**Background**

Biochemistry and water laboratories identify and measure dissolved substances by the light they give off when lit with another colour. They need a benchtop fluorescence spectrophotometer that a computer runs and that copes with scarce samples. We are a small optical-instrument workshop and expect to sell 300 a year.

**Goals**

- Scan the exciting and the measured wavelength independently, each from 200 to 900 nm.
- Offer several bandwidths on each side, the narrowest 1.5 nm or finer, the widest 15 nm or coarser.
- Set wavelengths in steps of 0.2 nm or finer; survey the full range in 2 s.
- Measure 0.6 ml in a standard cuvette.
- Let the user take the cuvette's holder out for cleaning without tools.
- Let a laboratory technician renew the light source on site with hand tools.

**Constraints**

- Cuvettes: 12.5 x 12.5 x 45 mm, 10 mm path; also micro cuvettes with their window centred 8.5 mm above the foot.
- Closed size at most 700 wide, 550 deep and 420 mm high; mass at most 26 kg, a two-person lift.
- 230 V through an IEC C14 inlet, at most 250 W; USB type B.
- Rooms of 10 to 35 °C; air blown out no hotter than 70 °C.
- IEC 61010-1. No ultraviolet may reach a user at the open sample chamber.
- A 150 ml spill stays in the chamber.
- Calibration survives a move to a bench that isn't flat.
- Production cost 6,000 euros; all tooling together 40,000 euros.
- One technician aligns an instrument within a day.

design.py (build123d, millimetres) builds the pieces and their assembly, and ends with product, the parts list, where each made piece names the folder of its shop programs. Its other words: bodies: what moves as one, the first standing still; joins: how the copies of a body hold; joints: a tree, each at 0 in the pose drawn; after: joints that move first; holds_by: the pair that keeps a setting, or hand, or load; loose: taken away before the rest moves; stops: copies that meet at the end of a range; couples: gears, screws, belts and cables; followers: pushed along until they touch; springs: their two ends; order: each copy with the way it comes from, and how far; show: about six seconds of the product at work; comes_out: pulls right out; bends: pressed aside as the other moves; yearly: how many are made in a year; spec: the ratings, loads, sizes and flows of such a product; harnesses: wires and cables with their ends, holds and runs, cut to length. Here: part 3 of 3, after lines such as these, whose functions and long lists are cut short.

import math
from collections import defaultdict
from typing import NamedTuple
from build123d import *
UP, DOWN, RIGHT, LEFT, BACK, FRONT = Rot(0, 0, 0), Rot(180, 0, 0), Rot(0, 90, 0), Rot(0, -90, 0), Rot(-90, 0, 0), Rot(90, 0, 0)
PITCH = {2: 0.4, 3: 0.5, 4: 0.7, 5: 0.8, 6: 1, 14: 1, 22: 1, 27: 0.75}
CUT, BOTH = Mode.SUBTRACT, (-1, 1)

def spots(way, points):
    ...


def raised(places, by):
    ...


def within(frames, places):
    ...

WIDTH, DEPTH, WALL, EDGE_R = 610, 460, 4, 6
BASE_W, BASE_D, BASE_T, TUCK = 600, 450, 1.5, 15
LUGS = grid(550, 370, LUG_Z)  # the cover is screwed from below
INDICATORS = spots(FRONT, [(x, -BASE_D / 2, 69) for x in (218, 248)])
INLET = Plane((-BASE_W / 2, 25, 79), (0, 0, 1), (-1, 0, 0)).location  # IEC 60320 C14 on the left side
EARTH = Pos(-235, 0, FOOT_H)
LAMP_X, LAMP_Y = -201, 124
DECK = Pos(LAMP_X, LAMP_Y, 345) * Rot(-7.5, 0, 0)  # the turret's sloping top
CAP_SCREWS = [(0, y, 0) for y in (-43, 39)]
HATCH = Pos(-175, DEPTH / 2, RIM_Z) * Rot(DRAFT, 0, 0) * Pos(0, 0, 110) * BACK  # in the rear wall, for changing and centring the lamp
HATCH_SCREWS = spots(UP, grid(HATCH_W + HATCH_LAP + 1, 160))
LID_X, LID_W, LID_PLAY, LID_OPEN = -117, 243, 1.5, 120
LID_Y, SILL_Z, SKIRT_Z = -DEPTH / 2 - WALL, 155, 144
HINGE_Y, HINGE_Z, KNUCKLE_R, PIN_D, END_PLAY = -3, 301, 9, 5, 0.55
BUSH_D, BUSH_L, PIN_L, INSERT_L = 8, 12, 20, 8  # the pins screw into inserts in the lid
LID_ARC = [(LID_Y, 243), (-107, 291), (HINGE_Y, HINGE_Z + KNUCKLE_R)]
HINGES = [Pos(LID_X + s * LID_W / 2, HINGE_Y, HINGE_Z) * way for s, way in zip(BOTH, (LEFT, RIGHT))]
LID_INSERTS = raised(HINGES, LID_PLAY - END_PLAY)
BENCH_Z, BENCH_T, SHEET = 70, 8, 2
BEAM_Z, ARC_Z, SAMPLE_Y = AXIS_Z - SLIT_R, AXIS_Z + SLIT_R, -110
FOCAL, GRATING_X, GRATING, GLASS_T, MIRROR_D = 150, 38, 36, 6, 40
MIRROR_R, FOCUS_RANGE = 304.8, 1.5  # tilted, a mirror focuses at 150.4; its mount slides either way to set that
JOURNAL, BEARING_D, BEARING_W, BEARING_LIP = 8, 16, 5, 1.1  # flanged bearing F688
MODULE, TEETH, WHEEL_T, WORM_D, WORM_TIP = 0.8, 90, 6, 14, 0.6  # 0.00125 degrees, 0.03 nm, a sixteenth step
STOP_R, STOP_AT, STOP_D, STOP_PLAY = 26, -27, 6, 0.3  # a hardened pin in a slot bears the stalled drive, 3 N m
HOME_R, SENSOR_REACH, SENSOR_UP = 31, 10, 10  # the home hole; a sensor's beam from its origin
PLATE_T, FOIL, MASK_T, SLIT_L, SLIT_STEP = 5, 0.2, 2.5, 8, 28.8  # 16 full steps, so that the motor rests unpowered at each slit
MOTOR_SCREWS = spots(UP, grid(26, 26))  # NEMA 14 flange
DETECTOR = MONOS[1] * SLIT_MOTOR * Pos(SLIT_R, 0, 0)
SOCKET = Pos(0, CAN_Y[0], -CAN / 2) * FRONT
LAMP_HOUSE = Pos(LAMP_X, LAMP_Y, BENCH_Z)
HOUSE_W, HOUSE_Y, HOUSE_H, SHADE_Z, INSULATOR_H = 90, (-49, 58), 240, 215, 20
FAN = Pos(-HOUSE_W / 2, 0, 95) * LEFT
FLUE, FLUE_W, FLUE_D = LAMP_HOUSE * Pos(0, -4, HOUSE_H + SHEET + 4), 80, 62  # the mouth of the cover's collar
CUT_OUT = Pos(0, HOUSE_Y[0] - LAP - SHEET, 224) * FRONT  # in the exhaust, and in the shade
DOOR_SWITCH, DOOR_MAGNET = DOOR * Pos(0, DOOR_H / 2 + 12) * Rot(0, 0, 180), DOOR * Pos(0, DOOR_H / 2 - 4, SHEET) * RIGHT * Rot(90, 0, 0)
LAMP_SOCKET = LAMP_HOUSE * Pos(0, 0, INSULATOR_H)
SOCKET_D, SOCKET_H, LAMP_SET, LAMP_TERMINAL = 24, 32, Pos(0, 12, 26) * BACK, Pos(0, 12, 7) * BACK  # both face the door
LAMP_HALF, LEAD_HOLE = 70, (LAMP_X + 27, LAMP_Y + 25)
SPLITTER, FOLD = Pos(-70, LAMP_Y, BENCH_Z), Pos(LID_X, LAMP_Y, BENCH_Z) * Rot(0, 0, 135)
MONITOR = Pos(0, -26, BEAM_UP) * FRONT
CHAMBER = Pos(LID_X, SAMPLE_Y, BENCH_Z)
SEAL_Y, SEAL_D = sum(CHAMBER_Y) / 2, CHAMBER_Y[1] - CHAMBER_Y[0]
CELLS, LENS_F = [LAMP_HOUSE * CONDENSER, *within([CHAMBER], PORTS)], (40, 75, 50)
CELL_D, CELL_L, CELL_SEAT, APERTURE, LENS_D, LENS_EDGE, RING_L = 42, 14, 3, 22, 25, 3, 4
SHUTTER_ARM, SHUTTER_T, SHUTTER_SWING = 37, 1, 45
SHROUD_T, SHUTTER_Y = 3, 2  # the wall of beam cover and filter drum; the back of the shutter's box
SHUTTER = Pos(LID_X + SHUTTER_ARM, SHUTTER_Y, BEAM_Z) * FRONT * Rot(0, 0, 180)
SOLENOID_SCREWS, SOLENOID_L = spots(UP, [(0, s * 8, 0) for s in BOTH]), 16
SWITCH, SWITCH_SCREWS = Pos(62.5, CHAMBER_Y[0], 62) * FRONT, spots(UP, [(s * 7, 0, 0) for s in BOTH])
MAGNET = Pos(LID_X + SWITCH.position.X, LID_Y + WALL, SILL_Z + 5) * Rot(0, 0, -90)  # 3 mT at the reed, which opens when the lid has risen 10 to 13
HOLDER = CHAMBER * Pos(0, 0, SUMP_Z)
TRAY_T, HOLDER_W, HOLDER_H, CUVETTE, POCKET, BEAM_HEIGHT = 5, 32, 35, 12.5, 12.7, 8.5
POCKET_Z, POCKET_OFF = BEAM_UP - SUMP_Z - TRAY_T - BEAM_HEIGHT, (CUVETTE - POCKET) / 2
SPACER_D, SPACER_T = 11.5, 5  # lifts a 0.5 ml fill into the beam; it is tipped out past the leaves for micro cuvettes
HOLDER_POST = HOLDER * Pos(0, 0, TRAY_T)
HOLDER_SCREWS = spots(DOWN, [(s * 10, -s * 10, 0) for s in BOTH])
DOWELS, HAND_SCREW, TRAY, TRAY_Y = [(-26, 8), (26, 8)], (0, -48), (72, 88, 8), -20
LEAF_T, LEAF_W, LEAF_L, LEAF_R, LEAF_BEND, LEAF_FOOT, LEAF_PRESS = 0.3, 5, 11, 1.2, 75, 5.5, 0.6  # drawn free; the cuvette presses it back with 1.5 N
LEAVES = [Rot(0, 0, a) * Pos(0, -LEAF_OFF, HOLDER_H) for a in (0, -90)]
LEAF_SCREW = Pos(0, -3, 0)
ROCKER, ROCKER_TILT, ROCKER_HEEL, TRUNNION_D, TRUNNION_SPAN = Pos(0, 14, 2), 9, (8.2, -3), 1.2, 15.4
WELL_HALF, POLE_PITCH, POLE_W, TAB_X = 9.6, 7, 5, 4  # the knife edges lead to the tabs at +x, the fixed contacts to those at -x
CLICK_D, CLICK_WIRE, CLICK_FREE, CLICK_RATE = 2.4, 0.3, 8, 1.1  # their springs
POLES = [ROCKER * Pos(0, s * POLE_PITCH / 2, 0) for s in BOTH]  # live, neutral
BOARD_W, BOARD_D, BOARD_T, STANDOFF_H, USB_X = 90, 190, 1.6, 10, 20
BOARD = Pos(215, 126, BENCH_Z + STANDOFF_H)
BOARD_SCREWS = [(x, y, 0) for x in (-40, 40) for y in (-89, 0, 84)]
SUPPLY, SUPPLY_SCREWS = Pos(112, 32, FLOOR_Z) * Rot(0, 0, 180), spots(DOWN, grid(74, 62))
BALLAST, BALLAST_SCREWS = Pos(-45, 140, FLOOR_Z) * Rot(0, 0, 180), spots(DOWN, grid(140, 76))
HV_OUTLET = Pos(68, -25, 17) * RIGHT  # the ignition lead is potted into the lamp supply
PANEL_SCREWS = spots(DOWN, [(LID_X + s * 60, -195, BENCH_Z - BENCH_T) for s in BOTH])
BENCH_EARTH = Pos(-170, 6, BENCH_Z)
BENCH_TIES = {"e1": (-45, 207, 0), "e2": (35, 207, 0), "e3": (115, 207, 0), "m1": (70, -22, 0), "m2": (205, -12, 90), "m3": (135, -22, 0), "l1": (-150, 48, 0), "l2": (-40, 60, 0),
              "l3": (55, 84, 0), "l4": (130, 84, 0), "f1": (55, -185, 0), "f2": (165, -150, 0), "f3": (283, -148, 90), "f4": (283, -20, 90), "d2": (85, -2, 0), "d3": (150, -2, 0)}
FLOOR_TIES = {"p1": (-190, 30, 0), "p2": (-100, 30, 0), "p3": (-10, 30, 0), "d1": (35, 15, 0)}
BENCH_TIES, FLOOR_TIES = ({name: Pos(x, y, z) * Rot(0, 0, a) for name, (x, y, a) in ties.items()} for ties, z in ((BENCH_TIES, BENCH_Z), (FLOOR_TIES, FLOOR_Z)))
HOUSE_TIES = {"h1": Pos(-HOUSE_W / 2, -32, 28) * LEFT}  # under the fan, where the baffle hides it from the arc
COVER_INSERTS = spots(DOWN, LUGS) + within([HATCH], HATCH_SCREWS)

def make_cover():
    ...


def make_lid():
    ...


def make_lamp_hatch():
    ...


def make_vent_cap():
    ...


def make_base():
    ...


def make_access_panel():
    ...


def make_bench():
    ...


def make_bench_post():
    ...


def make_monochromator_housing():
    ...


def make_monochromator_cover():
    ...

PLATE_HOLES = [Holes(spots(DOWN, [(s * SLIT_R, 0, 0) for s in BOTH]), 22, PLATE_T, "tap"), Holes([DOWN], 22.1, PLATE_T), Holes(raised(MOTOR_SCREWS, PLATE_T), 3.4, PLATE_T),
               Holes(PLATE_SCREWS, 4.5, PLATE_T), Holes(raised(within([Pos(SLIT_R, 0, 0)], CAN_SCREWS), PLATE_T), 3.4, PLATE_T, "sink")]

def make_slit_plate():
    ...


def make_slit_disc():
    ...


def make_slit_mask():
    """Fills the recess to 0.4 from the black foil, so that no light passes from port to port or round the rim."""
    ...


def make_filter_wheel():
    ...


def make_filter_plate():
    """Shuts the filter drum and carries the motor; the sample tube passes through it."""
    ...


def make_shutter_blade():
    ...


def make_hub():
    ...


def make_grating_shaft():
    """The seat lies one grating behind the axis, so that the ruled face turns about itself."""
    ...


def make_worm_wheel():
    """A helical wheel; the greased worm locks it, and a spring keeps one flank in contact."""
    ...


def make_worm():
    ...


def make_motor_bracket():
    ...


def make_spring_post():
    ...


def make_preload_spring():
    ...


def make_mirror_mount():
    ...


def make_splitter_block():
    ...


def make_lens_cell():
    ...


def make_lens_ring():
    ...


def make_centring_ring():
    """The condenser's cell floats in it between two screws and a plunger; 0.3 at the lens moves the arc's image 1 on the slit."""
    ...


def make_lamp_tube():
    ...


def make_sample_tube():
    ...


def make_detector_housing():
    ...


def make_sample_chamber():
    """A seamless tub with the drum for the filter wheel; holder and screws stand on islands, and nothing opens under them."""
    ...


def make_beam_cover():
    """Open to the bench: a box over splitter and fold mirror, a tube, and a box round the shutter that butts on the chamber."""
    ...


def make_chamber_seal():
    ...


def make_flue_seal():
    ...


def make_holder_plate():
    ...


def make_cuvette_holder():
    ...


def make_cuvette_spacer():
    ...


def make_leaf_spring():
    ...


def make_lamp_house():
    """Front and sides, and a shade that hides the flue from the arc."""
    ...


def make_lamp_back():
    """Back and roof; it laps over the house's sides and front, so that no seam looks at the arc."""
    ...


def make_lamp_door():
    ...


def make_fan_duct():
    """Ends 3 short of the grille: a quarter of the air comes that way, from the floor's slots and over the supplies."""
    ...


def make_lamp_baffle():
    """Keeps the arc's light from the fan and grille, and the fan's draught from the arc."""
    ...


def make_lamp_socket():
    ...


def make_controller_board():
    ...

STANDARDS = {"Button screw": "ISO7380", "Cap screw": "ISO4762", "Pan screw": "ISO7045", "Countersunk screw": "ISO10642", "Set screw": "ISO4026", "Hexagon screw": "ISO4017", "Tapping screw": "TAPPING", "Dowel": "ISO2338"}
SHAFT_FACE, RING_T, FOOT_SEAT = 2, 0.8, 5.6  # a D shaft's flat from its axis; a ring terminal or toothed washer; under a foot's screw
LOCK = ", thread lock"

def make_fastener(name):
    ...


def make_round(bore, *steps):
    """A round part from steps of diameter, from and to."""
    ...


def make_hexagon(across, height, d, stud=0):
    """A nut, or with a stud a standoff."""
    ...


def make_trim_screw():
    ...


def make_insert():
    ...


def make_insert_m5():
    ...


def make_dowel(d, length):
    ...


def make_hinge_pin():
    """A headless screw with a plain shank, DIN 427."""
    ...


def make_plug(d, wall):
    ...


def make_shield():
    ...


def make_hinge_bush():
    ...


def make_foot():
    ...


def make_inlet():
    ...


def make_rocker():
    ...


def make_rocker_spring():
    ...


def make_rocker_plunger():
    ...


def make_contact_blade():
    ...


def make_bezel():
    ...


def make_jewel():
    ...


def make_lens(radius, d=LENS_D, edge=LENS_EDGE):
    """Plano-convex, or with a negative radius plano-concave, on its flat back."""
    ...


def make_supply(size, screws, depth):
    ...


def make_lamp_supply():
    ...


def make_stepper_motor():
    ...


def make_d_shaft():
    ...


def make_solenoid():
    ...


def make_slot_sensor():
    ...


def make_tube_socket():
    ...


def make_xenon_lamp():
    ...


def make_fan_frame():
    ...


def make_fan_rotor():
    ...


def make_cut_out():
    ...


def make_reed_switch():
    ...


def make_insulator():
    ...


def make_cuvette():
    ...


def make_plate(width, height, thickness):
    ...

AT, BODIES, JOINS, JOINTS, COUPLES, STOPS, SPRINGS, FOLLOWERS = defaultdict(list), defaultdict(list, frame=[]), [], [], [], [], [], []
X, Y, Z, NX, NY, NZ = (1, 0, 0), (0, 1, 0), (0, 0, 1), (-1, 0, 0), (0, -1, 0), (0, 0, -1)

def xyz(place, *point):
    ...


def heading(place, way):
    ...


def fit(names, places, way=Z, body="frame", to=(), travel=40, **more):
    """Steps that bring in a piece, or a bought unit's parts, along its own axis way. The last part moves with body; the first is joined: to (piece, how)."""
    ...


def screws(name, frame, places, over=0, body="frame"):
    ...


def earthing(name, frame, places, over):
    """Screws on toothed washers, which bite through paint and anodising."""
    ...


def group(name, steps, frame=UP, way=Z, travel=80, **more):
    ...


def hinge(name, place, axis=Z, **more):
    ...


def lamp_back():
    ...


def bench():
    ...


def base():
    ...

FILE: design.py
def cover():
    steps = fit("Cover", [UP]) + fit("Insert", COVER_INSERTS, to=("Cover", "overmould")) + fit("Hinge bush", raised(HINGES, LID_PLAY), NZ, to=("Cover", "overmould"), travel=15)
    steps += fit("Vent cap", [DECK]) + screws("Tapping screw 2.9x13", DECK, spots(DOWN, CAP_SCREWS), WALL)
    steps += fit("Chamber seal", [Pos(LID_X, SAMPLE_Y + SEAL_Y, SILL_Z - WALL)], NZ, to=("Cover", "glue")) + fit("Flue seal", [FLUE], NZ, to=("Cover", "glue"))
    steps += fit("Lamp hatch", [HATCH]) + screws("Button screw M4x8", HATCH, HATCH_SCREWS, SHEET)
    steps += group("lid", fit("Lid", [UP], body="lid") + fit("Insert M5", LID_INSERTS, body="lid", to=("Lid", "overmould")) + fit("Lid magnet", [MAGNET], NX, "lid", ("Lid", "glue"), 20), travel=170)
    steps += fit("Hinge pin", LID_INSERTS, body="lid", travel=PIN_L + 2)
    return group("cover", steps, travel=250) + screws("Button screw M4x8", UP, spots(DOWN, LUGS), BASE_T)


def holder():
    leaves = within([HOLDER_POST], LEAVES)
    steps = fit("Holder plate", [HOLDER], body="holder") + fit("Cuvette holder", [HOLDER_POST], body="holder") + screws("Countersunk screw M3x10", HOLDER, HOLDER_SCREWS, -0.24, "holder")  # sunk below the seating face
    steps += fit("Leaf spring", leaves, body="holder") + screws("Pan screw M2x5", UP, within(leaves, [LEAF_SCREW]), LEAF_T, "holder")
    steps += fit("Cuvette spacer", raised([HOLDER_POST], POCKET_Z), body="holder", to=("Cuvette holder", "rests"))
    return group("holder", steps) + fit("Thumb screw", [THUMB], body="thumb screw") + fit("Cuvette", [SAMPLE], body="cuvette")


SILICA = 0.458  # a silica lens's radius over its focal length
ARC, SAMPLE, THUMB = Pos(LAMP_X, LAMP_Y, ARC_Z), HOLDER_POST * Pos(0, 0, POCKET_Z + SPACER_T), HOLDER_POST * Pos(*HAND_SCREW)
EARTH_TAB = (0, -11.5, -28)
STRAP = EARTH * Pos(0, 0, BASE_T + 2 * RING_T + 3.2)  # the bench's earth lies on the mains earth's nut, under a nut of its own
SUPPLY_SIZE, BALLAST_SIZE = (99, 82, 30), (170, 100, 34)
ORDER = (base() + bench() + lamp_back() + screws("Standoff M3x10", BOARD, spots(UP, BOARD_SCREWS), -STANDOFF_H) + fit("Controller board", [BOARD]) + screws("Button screw M3x6", BOARD, spots(UP, BOARD_SCREWS), BOARD_T)
         + fit("Access panel", [UP], NY, travel=50) + earthing("Button screw M4x8", UP, PANEL_SCREWS, BASE_T) + holder() + cover())


def windings(motor, end):
    return [(f"{motor}_{lead}", f"{end}.{k}", f"AWG26 {colour}", 0.6) for k, (lead, colour) in enumerate(zip(("A1", "A2", "B1", "B2"), ("black", "green", "red", "blue")), 1)]


def sensing(motor):
    return [("+5V", "sensor.1", "AWG26 orange", 0.03), (f"{motor}_HOME", "sensor.2", "AWG26 white", 0.01), ("GND", "sensor.3", "AWG26 black", 0.03)]


def pair(end, plus, minus, amps):
    return [(plus, f"{end}.1", "AWG24 red", amps), (minus, f"{end}.2", "AWG24 black", amps)]


# What each pin of the controller's plugs leads to: net, far end, wire, amps
LOOMS = {"Excitation": windings("XG", "worm") + windings("XS", "slit") + sensing("XG") + pair("door", "+24V", "DOOR_SHUT", 0.02),
         "Emission": windings("MG", "worm") + windings("MS", "slit") + sensing("MG") + pair("tube", "+24V", "GND", 0.05) + [("HV_SET", "tube.3", "AWG26 yellow", 0.01)],
         "Front": windings("FW", "wheel") + pair("lid", "+24V", "LID_SHUT", 0.13) + pair("power", "+24V", "GND", 0.01) + pair("arc", "COOL", "LAMP_LOW", 0.01),
         "Lamp side": pair("fan", "+24V", "GND", 0.1) + [("FAN_TACHO", "fan.3", "AWG26 yellow", 0.01)] + pair("heat", "DOOR_SHUT", "COOL", 0.02)
         + pair("shutter", "LID_SHUT", "SHUTTER_LOW", 0.13) + pair("enable", "COOL", "LAMP_LOW", 0.01)}


def end(copy, by, place, point, out, row=Y, **more):
    return {"on": copy, "by": by, "at": xyz(place, *point), "out": heading(place, out), "row": heading(place, row), **more}


def motor_leads(k, out=X):
    return end(f"Stepper motor-{k}", "lead", AT["Stepper motor"][k - 1], Vector(out) * 17.5 + (0, 0, -30), out, Vector(out).cross(Vector(Z)))


def sensor_plug(k):
    return end(f"Slot sensor-{k}", "JST PH 3", AT["Slot sensor"][k - 1], (0, 12, SENSOR_UP), Y, X)


def terminals(copy, place, size, y, out=X):
    return end(copy, "ferrule", place, (size[0] / 2, y, 17), out, pitch=9.5)


def ties(*names):
    anchors = (("Bench-1", UP, BENCH_TIES), ("Base-1", UP, FLOOR_TIES), ("Lamp house-1", LAMP_HOUSE, HOUSE_TIES))
    return {name: {"tie": copy, "at": xyz(frame * place, 0, 0, 3.4), "along": heading(frame * place, X)} for copy, frame, places in anchors for name, place in places.items() if name in names}


def loom(name, holds, runs, coax=None, **ends):
    ends["ctl"] = {"board": "Controller board-1", "ref": f"J{2 + list(LOOMS).index(name)}"}
    signal = {"cables": [{"kind": "coax RG178", "d": 1.8, "from": "sma", "to": "signal"}]} if coax else {}
    ends.update({"sma": {"board": "Controller board-1", "ref": coax}} if coax else {})
    return {"name": name, "after": "Controller board-1", "ends": ends, "holds": ties(*holds.split()), "runs": runs, **signal,
            "wires": [[net, f"ctl.{k}", *rest] for k, (net, *rest) in enumerate(LOOMS[name], 1)]}


MAINS = {"L": "0.75 mm2 brown", "N": "0.75 mm2 blue", "PE": "0.75 mm2 green-yellow"}
HARNESSES = [
    *({"name": f"Inlet link {net}", "after": "Toothed washer-1", "runs": [["inlet", length, "switch"]], "wires": [[net, "inlet.1", "switch.1", MAINS[net], 1]],
       "ends": {"inlet": end("Inlet-1", "spade 4.8", INLET, (s * 7, -15.5, -28), NZ), "switch": end("Inlet-1", "spade 4.8", INLET, (TAB_X, pole.position.Y, -28), NZ)}}
      for s, net, pole, length in zip(BOTH, "LN", POLES, (42, 60))),
    {"name": "Bench earth", "after": "@bench", "runs": [["stud", 70, "bench"]], "wires": [["PE", "stud.1", "bench.1", "1.5 mm2 green-yellow"]],
     "ends": {"stud": end("Earth stud-1", "ring M4", STRAP, (0, 0, 0), X, Z), "bench": end("Pan screw M4x8-2", "ring M4", BENCH_EARTH, (0, 0, RING_T), NX, Z)}},
    {"name": "Mains", "after": "Toothed washer-1", "holds": ties("p1", "p2", "p3"),
     "ends": {"inlet": end("Inlet-1", "spade 4.8", INLET, (-TAB_X, ROCKER.position.Y, -28), NZ, pitch=POLE_PITCH), "pe": end("Inlet-1", "spade 4.8", INLET, EARTH_TAB, NZ),
              "stud": end("Earth stud-1", "ring M4", EARTH, (0, 0, BASE_T + RING_T), Y, Z), "supply": terminals("Power supply-1", SUPPLY, SUPPLY_SIZE, -23.75), "lamp": terminals("Lamp supply-1", BALLAST, BALLAST_SIZE, 25)},
     "runs": [{"via": ["inlet", 100, "p1", 93, "p2", 93, "p3", 80, "supply"], "cover": "sleeve"}, ["pe", 75, "stud", 75, "p1", 115, [-165, 70, 30], "lamp"]],
     "wires": [[net, f"inlet.{k}", f"{unit}.{k}", MAINS[net], 1] for unit in ("supply", "lamp") for k, net in ((1, "L"), (2, "N"))] + [["PE", "stud.1", far, MAINS["PE"]] for far in ("pe.1", "supply.3", "lamp.3")]},

    # Both come fixed in the lamp supply; they are drawn up through the grommet as the bench goes down, and then get their lugs
    {"name": "Lamp leads", "after": "@bench", "runs": [["out", 60, [*LEAD_HOLE, 55], "hole", 40, "cathode"], ["hole", 200, [*LEAD_HOLE, 200], "anode"]], "holds": {"hole": {"by": "Lead grommet-1", "at": [*LEAD_HOLE, BENCH_Z - BENCH_T / 2], "along": Z}},
     "ends": {"out": end("Lamp supply-1", "lead", BALLAST * HV_OUTLET, (0, 0, 22), Z, pitch=6),
              "cathode": end("Pan screw M4x8-1", "ring M4", LAMP_SOCKET * LAMP_TERMINAL * Rot(0, 0, 10), (0, 0, 0), X, Z, fitted_in_place=True, after="Pan screw M4x8-1"),
              "anode": end("Anode cap-1", "ring M4", ARC * Rot(0, 0, 45), (0, 0, LAMP_HALF), X, Z, fitted_in_place=True)},
     "cables": [{"kind": "1x1.5 silicone ignition cable, 30 kV", "d": 5, "from": "out", "to": "anode", "cores": [["ARC+", "1", "1", "red", 7.5]]}], "wires": [["ARC-", "out.2", "cathode.1", "1.5 mm2 black silicone", 7.5]]},
    {"name": "24 V", "after": "Controller board-1", "holds": ties("d1", "d2", "d3"), "runs": [{"via": ["out", 36, "d1", 120, [20, 16, 45], [45, 14, 72], "d2", 68, "d3", 90, "ctl"], "cover": "twisted"}],
     "ends": {"out": terminals("Power supply-1", SUPPLY, SUPPLY_SIZE, 0), "ctl": {"board": "Controller board-1", "ref": "J1"}},
     "wires": [["VIN", "out.2", "ctl.1", "AWG20 red", 1.5], ["GND", "out.1", "ctl.2", "AWG20 black", 1.5]]},
    loom("Excitation", "e1 e2 e3", [["ctl", 105, "e3", 95, "e2", 85, "e1", 115, "slit"], ["e3", 140, [140, 195, 100], [100, 187, 130], "worm"], ["e1", 205, [-55, 207, 140], [-10, 195, 208], "sensor"], ["e1", 160, [-130, 200, 76], "door"]],
         worm=motor_leads(2), slit=motor_leads(3, NY), sensor=sensor_plug(1), door=end("Door switch-1", "lead", LAMP_HOUSE * DOOR_SWITCH, (-11.5, 7, 3), NX)),
    loom("Emission", "m1 m2 m3", [["ctl", 65, "m2", 85, "m3", 70, "m1", 120, "slit"], ["m2", 100, [210, -40, 120], "worm"], ["m3", 175, [112, -22, 130], [116, -32, 205], "sensor"], ["m1", 135, [35, -5, 120], "tube"], ["m1", 155, [40, 10, 120], "signal"],
                               ["m2", 265, [192, 30, 115], [192, 160, 130], "sma"]], "J7",
         worm=motor_leads(4), slit=motor_leads(5, NY), sensor=sensor_plug(2), tube=end("Tube socket-1", "lead", DETECTOR * SOCKET, (-6, 0, 43), Z), signal=end("Tube socket-1", "lead", DETECTOR * SOCKET, (6, 0, 43), Z)),
    loom("Front", "f1 f2 f3 f4", [["ctl", 115, "f4", 131, [272, -84, 76], "f3", 140, "f2", 125, "f1", 150, [20, -218, 85], [-10, -219, 125], "lid"], ["f1", 50, "wheel"], ["f3", 85, "power"], ["f3", 115, "arc"]],
         wheel=motor_leads(1), lid=end("Lid switch-1", "lead", CHAMBER * SWITCH, (11.5, 7, 3), X),
         power=end("Power indicator-1", "lead", INDICATORS[1], (0, 0, -18), NZ), arc=end("Arc indicator-1", "lead", INDICATORS[0], (0, 0, -18), NZ)),
    loom("Lamp side", "l1 l2 l3 l4 h1", [["ctl", 60, "l4", 80, "l3", 105, "l2", 115, "l1", 135, [-232, 65, 80], [-250, 82, 80], "h1", 115, [-254, 74, 126], "fan"], ["h1", 230, [-250, 72, 126], [-205, 36, 255], "heat"], ["l2", 85, "shutter"], ["l2", 80, "signal"], ["l3", 95, [28, 68, 74], [22, 62, 55], "enable"],
                                   ["l4", 180, [183, 115, 125], "sma"]], "J8",
         fan=end("Fan frame-1", "lead", LAMP_HOUSE * FAN, (25, -40, 12), NY, X), heat=end("Thermal cut-out-1", "spade 6.3", LAMP_HOUSE * CUT_OUT, (0, 0, 15), Z, pitch=10),
         shutter=end("Solenoid-1", "lead", SHUTTER, (-13, 0, -8), NX), enable=end("Lamp supply-1", "JST XH 2", BALLAST, (-65, 50, 22), Y, X), signal=end("Monitor photodiode-1", "lead", SPLITTER * MONITOR, (0, 0, 4), Z))]

if __name__ == "__main__":
    assembly = Compound(children=[
        *[place * make_base() for place in AT["Base"]],  # Base
        *[place * make_round(6, (11, 0, 4), (8.75, -0.9, 0)) for place in AT["Clinch nut M6"]],  # Clinch nut M6
        *[place * make_round(0, (4, 0, 12)) for place in AT["Earth stud"]],  # Earth stud
        *[place * make_foot() for place in AT["Foot"]],  # Foot
        *[place * make_fastener("Button screw M6x12") for place in AT["Button screw M6x12"]],  # Button screw M6x12
        *[place * make_inlet() for place in AT["Inlet"]],  # Inlet
        *[place * make_rocker() for place in AT["Rocker"]],  # Rocker
        *[place * make_rocker_spring() for place in AT["Rocker spring"]],  # Rocker spring
        *[place * make_rocker_plunger() for place in AT["Rocker plunger"]],  # Rocker plunger
        *[place * make_contact_blade() for place in AT["Contact blade"]],  # Contact blade
        *[place * make_bezel() for place in AT["Arc indicator"]],  # Arc indicator
        *[place * make_jewel() for place in AT["Arc jewel"]],  # Arc jewel
        *[place * make_bezel() for place in AT["Power indicator"]],  # Power indicator
        *[place * make_jewel() for place in AT["Power jewel"]],  # Power jewel
        *[place * make_round(14, (17, 0, 3)) for place in AT["Indicator nut"]],  # Indicator nut
        *[place * make_supply(SUPPLY_SIZE, SUPPLY_SCREWS, 3) for place in AT["Power supply"]],  # Power supply
        *[place * make_round(3.2, (7, 0, 0.5)) for place in AT["Washer M3"]],  # Washer M3
        *[place * make_fastener("Button screw M3x4") for place in AT["Button screw M3x4"]],  # Button screw M3x4
        *[place * make_lamp_supply() for place in AT["Lamp supply"]],  # Lamp supply
        *[place * make_fastener("Button screw M3x6") for place in AT["Button screw M3x6"]],  # Button screw M3x6
        *[place * make_round(4.3, (8, 0, RING_T)) for place in AT["Toothed washer"]],  # Toothed washer
        *[place * make_hexagon(7, 3.2, 4) for place in AT["Earth nut"]],  # Earth nut
        *[place * make_bench() for place in AT["Bench"]],  # Bench
        *[place * make_bench_post() for place in AT["Bench post"]],  # Bench post
        *[place * make_fastener("Button screw M6x16") for place in AT["Button screw M6x16"]],  # Button screw M6x16
        *[place * make_round(6.4, (18, 0, 1.6)) for place in AT["Large washer M6"]],  # Large washer M6
        *[place * make_fastener("Cap screw M6x12") for place in AT["Cap screw M6x12"]],  # Cap screw M6x12
        *[place * make_round(8, (25, 0, 2), (22, -BENCH_T, 0), (24, -BENCH_T - 2, -BENCH_T)) for place in AT["Lead grommet"]],  # Lead grommet
        *[place * make_sample_chamber() for place in AT["Sample chamber"]],  # Sample chamber
        *[place * make_dowel(4, 12) for place in AT["Dowel 4x12"]],  # Dowel 4x12
        *[place * make_insert_m5() for place in AT["Insert M5"]],  # Insert M5
        *[place * make_fastener("Button screw M3x10") for place in AT["Button screw M3x10"]],  # Button screw M3x10
        *[place * make_hexagon(5.5, 2.4, 3) for place in AT["Nut M3"]],  # Nut M3
        *[place * make_fastener("Button screw M4x16") for place in AT["Button screw M4x16"]],  # Button screw M4x16
        *[place * make_filter_plate() for place in AT["Filter plate"]],  # Filter plate
        *[place * make_round(3, (6.3, 0, 1.5), (4.2, -0.9, 0)) for place in AT["Clinch nut M3"]],  # Clinch nut M3
        *[place * make_lens_cell() for place in AT["Lens cell"]],  # Lens cell
        *[place * make_lens(SILICA * LENS_F[1]) for place in AT["Excitation lens"]],  # Excitation lens
        *[place * make_lens_ring() for place in AT["Lens ring"]],  # Lens ring
        *[place * make_fastener("Button screw M3x8") for place in AT["Button screw M3x8"]],  # Button screw M3x8
        *[place * make_lens(SILICA * LENS_F[2]) for place in AT["Emission lens"]],  # Emission lens
        *[place * make_plug(12, WALL) for place in AT["Blind grommet"]],  # Blind grommet
        *[place * make_beam_cover() for place in AT["Beam cover"]],  # Beam cover
        *[place * make_plug(22, SHROUD_T) for place in AT["Hole plug"]],  # Hole plug
        *[place * make_solenoid() for place in AT["Solenoid"]],  # Solenoid
        *[place * make_d_shaft() for place in AT["Solenoid shaft"]],  # Solenoid shaft
        *[place * make_shutter_blade() for place in AT["Shutter blade"]],  # Shutter blade
        *[place * make_hub() for place in AT["Hub"]],  # Hub
        *[place * make_fastener("Pan screw M2x5") for place in AT["Pan screw M2x5"]],  # Pan screw M2x5
        *[place * make_fastener("Set screw M3x5, thread lock") for place in AT["Set screw M3x5, thread lock"]],  # Set screw M3x5, thread lock
        *[place * make_reed_switch() for place in AT["Lid switch"]],  # Lid switch
        *[place * make_motor_bracket() for place in AT["Motor bracket"]],  # Motor bracket
        *[place * make_stepper_motor() for place in AT["Stepper motor"]],  # Stepper motor
        *[place * make_d_shaft() for place in AT["Motor shaft"]],  # Motor shaft
        *[place * make_filter_wheel() for place in AT["Filter wheel"]],  # Filter wheel
        *[place * make_round(0, (22, 0, 2)) for place in AT["Order filter"]],  # Order filter
        *[place * make_fastener("Button screw M4x8") for place in AT["Button screw M4x8"]],  # Button screw M4x8
        *[place * make_slot_sensor() for place in AT["Slot sensor"]],  # Slot sensor
        *[place * make_splitter_block() for place in AT["Splitter block"]],  # Splitter block
        *[place * make_plate(32, 26, 2) for place in AT["Splitter plate"]],  # Splitter plate
        *[place * make_round(0, (13.9, -10, 4)) for place in AT["Monitor photodiode"]],
        *[place * make_fastener("Cap screw M4x16") for place in AT["Cap screw M4x16"]],  # Cap screw M4x16
        *[place * make_mirror_mount() for place in AT["Mirror mount"]],  # Mirror mount
        *[place * make_trim_screw() for place in AT["Hexagon screw M3x16, thread lock"]],  # Hexagon screw M3x16, thread lock
        *[place * make_lens(-MIRROR_R, MIRROR_D, GLASS_T) for place in AT["Fold mirror"]],  # Fold mirror
        *[place * make_insulator() for place in AT["Insulator"]],  # Insulator
        *[place * make_round(5.3, (15, 0, 1)) for place in AT["Large washer M5"]],  # Large washer M5
        *[place * make_fastener("Cap screw M5x16") for place in AT["Cap screw M5x16"]],  # Cap screw M5x16
        *[place * make_lamp_socket() for place in AT["Lamp socket"]],  # Lamp socket
        *[place * make_xenon_lamp() for place in AT["Xenon lamp"]],  # Xenon lamp
        *[place * make_round(0, (12, -LAMP_HALF, 18 - LAMP_HALF)) for place in AT["Cathode cap"]],  # Cathode cap
        *[place * make_round(0, (12, LAMP_HALF - 18, LAMP_HALF), (4, LAMP_HALF, LAMP_HALF + 10)) for place in AT["Anode cap"]],  # Anode cap
        *[place * make_fastener("Set screw M4x6") for place in AT["Set screw M4x6"]],  # Set screw M4x6
        *[place * make_lamp_baffle() for place in AT["Lamp baffle"]],  # Lamp baffle
        *[place * make_lamp_house() for place in AT["Lamp house"]],  # Lamp house
        *[place * make_round(4, (7.9, 0, 2), (5.4, -0.9, 0)) for place in AT["Clinch nut M4"]],  # Clinch nut M4
        *[place * make_lens(SILICA * LENS_F[0]) for place in AT["Condenser lens"]],  # Condenser lens
        *[place * make_fan_frame() for place in AT["Fan frame"]],  # Fan frame
        *[place * make_fan_rotor() for place in AT["Fan rotor"]],  # Fan rotor
        *[place * make_fan_duct() for place in AT["Fan duct"]],  # Fan duct
        *[place * make_fastener("Cap screw M4x35") for place in AT["Cap screw M4x35"]],  # Cap screw M4x35
        *[place * make_centring_ring() for place in AT["Centring ring"]],  # Centring ring
        *[place * make_fastener("Cap screw M3x12") for place in AT["Cap screw M3x12"]],  # Cap screw M3x12
        *[place * make_round(0, (2.7, 0, 1.4), (6, 1.4, 21.4)) for place in AT["Spring plunger"]],  # Spring plunger
        *[place * make_cut_out() for place in AT["Thermal cut-out"]],  # Thermal cut-out
        *[place * make_fastener("Tapping screw 2.9x6.5") for place in AT["Tapping screw 2.9x6.5"]],  # Tapping screw 2.9x6.5
        *[place * make_round(JOURNAL, (10.6, BEARING_LIP - BEARING_W, BEARING_LIP)) for place in AT["Bearing inner ring"]],  # Bearing inner ring
        *[place * make_monochromator_housing() for place in AT["Monochromator housing"]],  # Monochromator housing
        *[place * make_dowel(3, 14) for place in AT["Dowel 3x14"]],  # Dowel 3x14
        *[place * make_spring_post() for place in AT["Spring post"]],  # Spring post
        *[place * make_round(10.7, (BEARING_D, BEARING_LIP - BEARING_W, 0), (18, 0, BEARING_LIP)) for place in AT["Bearing outer ring"]],  # Bearing outer ring
        *[place * make_grating_shaft() for place in AT["Grating shaft"]],  # Grating shaft
        *[place * make_plate(GRATING, GRATING, GLASS_T) for place in AT["Grating"]],  # Grating
        *[place * make_worm() for place in AT["Worm"]],  # Worm
        *[place * make_worm_wheel() for place in AT["Worm wheel"]],  # Worm wheel
        *[place * make_round(0, (STOP_D, -WHEEL_T, 35 - WHEEL_T)) for place in AT["Stop pin"]],  # Stop pin
        *[place * make_preload_spring() for place in AT["Preload spring"]],  # Preload spring
        *[place * make_hexagon(5.5, 20, 3, 6) for place in AT["Standoff M3x20"]],  # Standoff M3x20
        *[place * make_lens(-MIRROR_R, MIRROR_D, GLASS_T) for place in AT["Concave mirror"]],  # Concave mirror
        *[place * make_round(4.3, (12, 0, 1)) for place in AT["Large washer M4"]],  # Large washer M4
        *[place * make_slit_plate() for place in AT["Slit plate"]],  # Slit plate
        *[place * make_slit_mask() for place in AT["Slit mask"]],  # Slit mask
        *[place * make_slit_disc() for place in AT["Slit disc"]],  # Slit disc
        *[place * make_lamp_tube() for place in AT["Lamp tube"]],  # Lamp tube
        *[place * make_fastener("Cap screw M4x12") for place in AT["Cap screw M4x12"]],  # Cap screw M4x12
        *[place * make_fastener("Set screw M3x16, thread lock") for place in AT["Set screw M3x16, thread lock"]],  # Set screw M3x16, thread lock
        *[place * make_monochromator_cover() for place in AT["Monochromator cover"]],  # Monochromator cover
        *[place * make_detector_housing() for place in AT["Detector housing"]],  # Detector housing
        *[place * make_shield() for place in AT["Magnetic shield"]],  # Magnetic shield
        *[place * make_fastener("Countersunk screw M3x10") for place in AT["Countersunk screw M3x10"]],  # Countersunk screw M3x10
        *[place * make_tube_socket() for place in AT["Tube socket"]],  # Tube socket
        *[place * make_round(0, (32.2, -14, -2), (28.5, -82, -14)) for place in AT["Photomultiplier"]],
        *[place * make_sample_tube() for place in AT["Sample tube"]],  # Sample tube
        *[place * make_fastener("Pan screw M4x8") for place in AT["Pan screw M4x8"]],  # Pan screw M4x8
        *[place * make_round(4, (8, 0, 5.2), (16, 5.2, 9.2)) for place in AT["Terminal nut"]],  # Terminal nut
        *[place * make_hexagon(5.5, STANDOFF_H, 3, 6) for place in AT["Standoff M3x10"]],  # Standoff M3x10
        *[place * make_controller_board() for place in AT["Controller board"]],  # Controller board
        *[place * make_lamp_back() for place in AT["Lamp back"]],  # Lamp back
        *[place * make_reed_switch() for place in AT["Door switch"]],  # Door switch
        *[place * make_lamp_door() for place in AT["Lamp door"]],  # Lamp door
        *[place * make_plate(20, 6, 5) for place in AT["Door magnet"]],  # Door magnet
        *[place * make_access_panel() for place in AT["Access panel"]],  # Access panel
        *[place * make_holder_plate() for place in AT["Holder plate"]],  # Holder plate
        *[place * make_cuvette_holder() for place in AT["Cuvette holder"]],  # Cuvette holder
        *[place * make_leaf_spring() for place in AT["Leaf spring"]],  # Leaf spring
        *[place * make_cuvette_spacer() for place in AT["Cuvette spacer"]],  # Cuvette spacer
        *[place * make_round(0, (5, -12, 0), (10, 0, 7.5), (20, 7.5, 11.5)) for place in AT["Thumb screw"]],  # Thumb screw
        *[place * make_cuvette() for place in AT["Cuvette"]],  # Cuvette
        *[place * make_cover() for place in AT["Cover"]],  # Cover
        *[place * make_insert() for place in AT["Insert"]],  # Insert
        *[place * make_hinge_bush() for place in AT["Hinge bush"]],  # Hinge bush
        *[place * make_vent_cap() for place in AT["Vent cap"]],  # Vent cap
        *[place * make_fastener("Tapping screw 2.9x13") for place in AT["Tapping screw 2.9x13"]],  # Tapping screw 2.9x13
        *[place * make_chamber_seal() for place in AT["Chamber seal"]],  # Chamber seal
        *[place * make_flue_seal() for place in AT["Flue seal"]],  # Flue seal
        *[place * make_lamp_hatch() for place in AT["Lamp hatch"]],  # Lamp hatch
        *[place * make_lid() for place in AT["Lid"]],  # Lid
        *[place * make_plate(20, 6, 5) for place in AT["Lid magnet"]],  # Lid magnet
        *[place * make_hinge_pin() for place in AT["Hinge pin"]],  # Hinge pin
    ])


def thread(male, d, z0, z1, places=(UP,)):
    return [{"male": male, "d": d, "pitch": PITCH[d], "from": xyz(p, 0, 0, z0), "to": xyz(p, 0, 0, z1)} for p in places]


def made(material, finish, *names, **more):
    return {name: {"folder": name.lower().replace(" ", "_"), "material": material, "finish": finish, **more} for name in names}


def bought(unit, material, finish, grams, *names, **more):
    return {name: {"bought": unit, "material": material, "finish": finish, "grams": grams, **more} for name in names}


STEPPER, BEARING, LAMP = "hybrid stepper motor NEMA 14, 34 long, 1.8 degrees, 0.8 A, 0.18 N m", "shielded flanged ball bearing F688ZZ, 8 x 16 x 5", "xenon short-arc lamp 150 W, 20 V 7.5 A, ozone-free"
INLET_UNIT = f"snap-in mains inlet IEC C14 with two-pole switch and T2.5 A fuse, 4 N at the rocker, its compression springs {CLICK_RATE} N/mm, free length {CLICK_FREE}"
PILOT, FAN_UNIT = "panel indicator lamp 14 mm, LED, 24 V DC", "fan 80 mm with tacho wire, 24 V 2.4 W, 64 m3/h"
ROTARY = "rotary solenoid 26 mm, 45 degrees, spring return, 24 V 3 W"
PMT, ALLOY, BLACK = "side-on photomultiplier 28 mm, 185 to 900 nm, on its high-voltage socket, 24 V 1 W", "aluminium 6061-T6", "black anodised aluminium"
PIECES = {
    **made("cast polyurethane", "#f0f0f0 paint", "Cover"),
    **made("cast polyurethane", "#6b7885 paint", "Lid", inside="black paint"),  # matt inside, so that its groove traps light
    **made("cast polyurethane", "#6b7885 paint", "Vent cap"),
    **made("cast polyurethane", "black plastic", "Sample chamber", "Beam cover", "Fan duct"),
    **made("ABS V0", "#f0f0f0 paint", "Lamp hatch"),
    **made("steel DC01", "#161616 paint", "Base", "Access panel"),
    **made("steel DC01", "zinc steel", "Motor bracket"),
    **made("aluminium A356", "black paint", "Monochromator housing"),
    **made(ALLOY, "aluminium", "Bench", "Bench post", "Hub"),
    **made(ALLOY, BLACK, "Grating shaft", "Mirror mount", "Splitter block", "Detector housing", "Cuvette holder", "Cuvette spacer", "Holder plate", "Filter plate", "Centring ring"),
    **made(ALLOY, BLACK, "Slit plate", threads=thread(False, 22, 0, -PLATE_T, PLATE_HOLES[0].places)),
    **made(ALLOY, BLACK, "Lamp tube", "Sample tube", threads=thread(True, 22, -1.5, -PLATE_T)),
    **made(ALLOY, BLACK, "Lens cell", threads=thread(False, 27, CELL_L, CELL_SEAT + 1.5)),
    **made(ALLOY, BLACK, "Lens ring", threads=thread(True, 27, 0, RING_L)),
    **made("aluminium 5052-H32", BLACK, "Monochromator cover", "Filter wheel", "Shutter blade", "Slit mask", "Lamp house", "Lamp back", "Lamp door", "Lamp baffle"),
    **made("stainless steel 303", "stainless steel", "Spring post"),
    **made("stainless steel 304", "stainless steel", "Preload spring"),
    **made("stainless steel 304", "blackened steel", "Slit disc"),
    **made("stainless spring steel 301", "stainless steel", "Leaf spring", flexible=True),
    **made("free-cutting steel 11SMnPb30", "steel", "Worm"),
    **made("phosphor bronze", "bronze", "Worm wheel"),
    **made("brass C360", "brass", "Lamp socket"),
    **made("foam", "black rubber", "Chamber seal", "Flue seal"),
    **made("FR4", "green plastic", "Controller board"),
    **{name: {"bought": f"{STANDARDS[kind]} {size}"} for name in AT for kind, _, size in [name.removesuffix(LOCK).rpartition(" ")] if kind in STANDARDS},
    **{f"Clinch nut M{d}": {"bought": f"CLINCH M{d}"} for d in (3, 4, 6)}, "Washer M3": {"bought": "ISO7089 M3"}, "Earth stud": {"bought": "STUD M4x12"}, "Earth nut": {"bought": "ISO4032 M4"},
    "Button screw M6x12": {"bought": "ISO7380 M6x12", "finish": "zinc steel"}, "Cap screw M6x12": {"bought": "ISO4762 M6x12", "finish": "zinc steel"}, "Nut M3": {"bought": "ISO4032 M3"},
    "Terminal nut": {"bought": "DIN466 M4"}, "Insert": {"bought": "INSERT M4x6"}, "Insert M5": {"bought": f"INSERT M5x{INSERT_L}"},
    **bought("slotted headless screw with shank DIN 427 M5 x 20, thread lock", "stainless steel 303", "stainless steel", 3, "Hinge pin", threads=thread(True, 5, 0, -INSERT_L)),
    **bought("pin spring plunger M6, 20 long, stroke 2.5, 6 to 19 N", "mild steel", "blackened steel", 3, "Spring plunger", threads=thread(True, 6, 1.4, 21.4)),
    **bought("mu-metal shield for a 28 mm side-on photomultiplier, 0.8 thick", "nickel alloy mu-metal", "black paint", 46, "Magnetic shield"),
    **bought("bronze bush 5 x 8 x 12", "phosphor bronze", "bronze", 3, "Hinge bush"),
    **bought("rubber grommet for a 22 mm hole in 8 mm plate, bore 8", "silicone", "black rubber", 5, "Lead grommet"),
    **bought("toothed lock washer DIN 6798 M4", "spring steel", "zinc steel", 0.2, "Toothed washer"),
    **bought("large washer ISO7093 M4, 12 x 1", "steel", "zinc steel", 0.8, "Large washer M4"), **bought("large washer ISO7093 M5, 15 x 1", "steel", "zinc steel", 1.2, "Large washer M5"),
    **bought("large washer ISO7093 M6, 18 x 1.6", "steel", "zinc steel", 2.8, "Large washer M6"),
    **bought("hardened dowel pin 6 m6 x 35, steel, ISO 8734", "bearing steel", "ground steel", 7.8, "Stop pin"),
    **{f"Standoff M3x{h}": {"bought": f"brass standoff M3 x {h}, male and female", "material": "brass", "finish": "brass", "grams": h / 5,
                            "threads": thread(True, 3, 0, -6) + thread(False, 3, h, h - 6)} for h in (STANDOFF_H, 20)},
    **bought("knurled thumb screw M5 x 12, with collar, head 20 x 11.5", "stainless steel 303", "stainless steel", 16, "Thumb screw", threads=thread(True, 5, 0, -12)),
    **bought("rubber foot 38 x 20, screw hole M6, 36 kg", "rubber", "black rubber", 23, "Foot"),
    **bought("blind grommet for a 12 mm hole", "rubber", "black rubber", 1, "Blind grommet"), **bought("blind grommet for a 22 mm hole", "rubber", "black rubber", 3, "Hole plug"),
    **bought(INLET_UNIT, "PA6", "black plastic", 27, "Inlet"), **bought(INLET_UNIT, "PC", "red plastic", 1.5, "Rocker"),
    **bought(INLET_UNIT, "acetal (POM)", "white plastic", 0.04, "Rocker plunger"), **bought(INLET_UNIT, "brass", "silver", 0.3, "Contact blade"), **bought(INLET_UNIT, "spring steel", "steel", 0.04, "Rocker spring"),
    **bought(PILOT + ", green", "brass", "chrome", 12, "Power indicator", threads=thread(True, 14, 0, -18)), **bought(PILOT + ", green", "PC", "#0a7a4a plastic", 0.2, "Power jewel"),
    **bought(PILOT + ", white", "brass", "chrome", 12, "Arc indicator", threads=thread(True, 14, 0, -18)), **bought(PILOT + ", white", "PC", "#b8bcc0 plastic", 0.2, "Arc jewel"),
    **bought("knurled ring nut M14 x 1, 17 across", "brass", "chrome", 2, "Indicator nut", threads=thread(False, 14, 0, 3)),
    **bought("enclosed power supply 24 V 50 W, 2.2 A, 99 x 82 x 30", "aluminium", "aluminium", 230, "Power supply", threads=thread(False, 3, 0, -3, SUPPLY_SCREWS)),
    **bought("xenon lamp power supply with potted 25 kV igniter and output leads, 230 V in, 150 W 7.5 A out", "aluminium", "aluminium", 750, "Lamp supply", threads=thread(False, 3, 0, -6, BALLAST_SCREWS)),
    **bought(STEPPER, "steel", "black paint", 166, "Stepper motor", threads=thread(False, 3, 0, -4, MOTOR_SCREWS)), **bought(STEPPER, "stainless steel 303", "ground steel", 4, "Motor shaft"),
    **bought(ROTARY, "steel", "zinc steel", 50, "Solenoid", threads=thread(False, 3, 0, -6, SOLENOID_SCREWS)), **bought(ROTARY, "steel", "ground steel", 4, "Solenoid shaft"),
    **bought(BEARING, "bearing steel", "ground steel", 2, "Bearing outer ring", "Bearing inner ring"),
    **bought("reed switch with flange, 23 x 14 x 6, normally open, 15 to 20 AT, 0.5 A 10 W", "PBT", "black plastic", 2, "Lid switch", "Door switch"),  # its magnet closes it without touching
    **bought("block magnet 20 x 6 x 5, magnetised along its length", "neodymium", "nickel", 4.5, "Lid magnet", "Door magnet"),
    **bought(FAN_UNIT, "PBT", "black plastic", 44, "Fan frame"), **bought(FAN_UNIT, "PBT", "dark grey plastic", 30, "Fan rotor"),
    **bought("bimetal thermal cut-out, opens at 70 C, manual reset, 10 A", "phenolic", "black plastic", 6, "Thermal cut-out"),
    **bought("slotted optical sensor, 8 mm gap, 5 V", "PC", "black plastic", 3, "Slot sensor"),
    **bought(LAMP, "quartz glass", "clear", 14, "Xenon lamp"), **bought(LAMP, "brass", "nickel", 12, "Cathode cap"),
    **bought(LAMP, "brass", "nickel", 13, "Anode cap", threads=thread(True, 4, LAMP_HALF, LAMP_HALF + 10)),
    **bought("steatite standoff insulator 20 x 20, M5", "ceramic", "white ceramic", 15, "Insulator", threads=thread(False, 5, 0, -9, [DOWN, Pos(0, 0, INSULATOR_H)])),
    **bought(PMT, "PBT", "black plastic", 60, "Tube socket"), **bought(PMT, "glass", "clear", 45, "Photomultiplier"),
    **bought("UV silicon photodiode in a 14 mm case, with leads", "steel", "nickel", 4, "Monitor photodiode"),
    **bought("plane holographic grating 36 x 36 x 6, 1200 lines a mm", "glass", "chrome", 19, "Grating"),
    **bought(f"concave mirror 40 x 6, R {MIRROR_R}, UV aluminium", "glass", "chrome", 18, "Concave mirror"),
    **bought("toroidal mirror 40 x 6, f 92 at 45 degrees, UV aluminium", "glass", "chrome", 18, "Fold mirror"),
    **bought("fused silica window 32 x 26 x 2", "quartz glass", "clear", 4, "Splitter plate"),
    **bought("long-pass glass filters 22 x 2, set of 290, 430 and 610 nm", "glass", "clear", 2, "Order filter"),
    **{f"{name} lens": {"bought": f"fused silica lens 25 mm, plano-convex, f {f} mm", "material": "quartz glass", "finish": "clear", "grams": 5} for name, f in zip(("Condenser", "Excitation", "Emission"), LENS_F)},
    **bought("fluorescence cuvette 12.5 x 12.5 x 45, 10 mm path", "quartz glass", "clear", 6, "Cuvette", prop=True),
}

hinge("lid", Pos(LID_X, HINGE_Y, HINGE_Z), NX, range=[0, LID_OPEN], holds_by="hand")  # a flap: its weight lays it on either stop, past balance from 108 degrees
hinge("shutter", SHUTTER, NZ, range=[0, SHUTTER_SWING])
hinge("fan", LAMP_HOUSE * FAN)
LID_UP, UNSCREWED, LIFT, TAB = {"lid": LID_OPEN}, 5800, 100, [LID_X, LID_Y - 2.5, SKIRT_Z + 1]
LID_PULL = [[a, round(2.8 * math.cos(math.radians(a - 18)), 2)] for a in range(0, LID_OPEN + 1, 20)]  # its weight, 18 degrees below the hinge when shut
LID_TOP = xyz(Pos(LID_X, *tuple(Edge.make_three_point_arc(*LID_ARC) @ 0.08)[:2]))
CLICK = ["Rocker spring-1", "Rocker spring-2", ["Rocker plunger-1", "Contact blade-1"], ["Rocker plunger-2", "Contact blade-2"]]
LEAF_GRIP = [["Leaf spring-1", "Cuvette-1"], ["Leaf spring-2", "Cuvette-1"]]


def act(name, joint, grip, at, by, curve):
    return {"act": name, "joint": joint, "from": curve[0][0], "to": curve[-1][0], "grip": grip, "at": at, "hold": "Base-1", "by": by, "curve": curve, "source": "worked"}


ACTS = [act("key press", "rocker", "Rocker-1", xyz(INLET * ROCKER, 7, 0, 3), CLICK, [[0, 3.9], [6, 3.7], [12, -1.9], [2 * ROCKER_TILT, -2.3]]),
        act("open the lid", "lid", "Lid-1", TAB, [], LID_PULL),
        act("tube from hole", "cuvette", "Cuvette-1", xyz(SAMPLE, 0, 0, 40), LEAF_GRIP, [[0, 1.6], [11, 1.6], [15, 0.06], [LIFT, 0.06]]),
        act("put the cuvette in", "cuvette", "Cuvette-1", xyz(SAMPLE, 0, 0, 40), LEAF_GRIP, [[LIFT, -0.06], [15, -0.06], [12, 2], [11, 1.5], [0, 1.5]]),
        act("shut the lid", "lid", "Lid-1", LID_TOP, [], [[a, round(-1.3 * force, 2)] for a, force in LID_PULL[::-1]]),
        act("undo the thumb screw", "thumb screw", "Thumb screw-1", xyz(THUMB, 0, 0, 9.5), [["Thumb screw-1", "Holder plate-1"]], [[0, 300], [20, 5], [3150, 2]]),
        act("lift", "holder", "Cuvette holder-1", xyz(HOLDER_POST, HOLDER_W / 2, 8, HOLDER_H - 8), [], [[0, 1.9], [30, 1.9]])]

product = {
    "name": "Fluorescence spectrophotometer", "yearly": 300, "pieces": PIECES, "bodies": dict(BODIES), "joins": JOINS, "order": ORDER, "couples": COUPLES, "springs": SPRINGS, "followers": FOLLOWERS, "harnesses": HARNESSES,
    "joints": JOINTS + [
        {"name": "thumb screw", "type": "screw", "on": "frame", "moves": "thumb screw", "at": xyz(THUMB), "axis": Z, "pitch": PITCH[5], "range": [0, UNSCREWED], "comes_out": True, "after": LID_UP},
        {"name": "holder", "type": "slide", "on": "frame", "moves": "holder", "at": xyz(HOLDER), "axis": Z, "range": [0, 30], "comes_out": True, "holds_by": "hand", "after": {**LID_UP, "thumb screw": UNSCREWED}},
        {"name": "cuvette", "type": "slide", "on": "holder", "moves": "cuvette", "at": xyz(SAMPLE), "axis": Z, "range": [0, LIFT], "loose": True, "after": LID_UP}],
    "stops": STOPS + [{"joint": "lid", "at": end, "between": ["Lid-1", "Cover-1"]} for end in (0, LID_OPEN)],
    "bends": LEAF_GRIP,
    "show": [{"move": {"rocker": 2 * ROCKER_TILT}, "seconds": 0.3}, {"move": LID_UP, "seconds": 1.2}, {"move": {"cuvette": LIFT}, "seconds": 0.8}, {"move": {"cuvette": 0}, "seconds": 0.8}, {"move": {"lid": 0}, "seconds": 1.2},
             {"light": True, "move": {"shutter": SHUTTER_SWING, "excitation slit": 2 * SLIT_STEP, "emission slit": 2 * SLIT_STEP, "excitation worm": 1160, "filter": 90}, "seconds": 0.7},
             {"light": True, "move": {"emission worm": 3130, "fan": 1440}, "seconds": 1.5, "steady": True}],
    "spec": {"size": [WIDTH, DEPTH, 365], "grams": 21000, "volts": 230, "watts": 200, "mates": [["Cuvette holder-1", "cuvette holder"], ["Cuvette-1", "cuvette"]],
             "wetted": ["Cuvette-1"], "meets": ["water", "ethanol"], "range_c": [10, 35], "acts": ACTS},
}
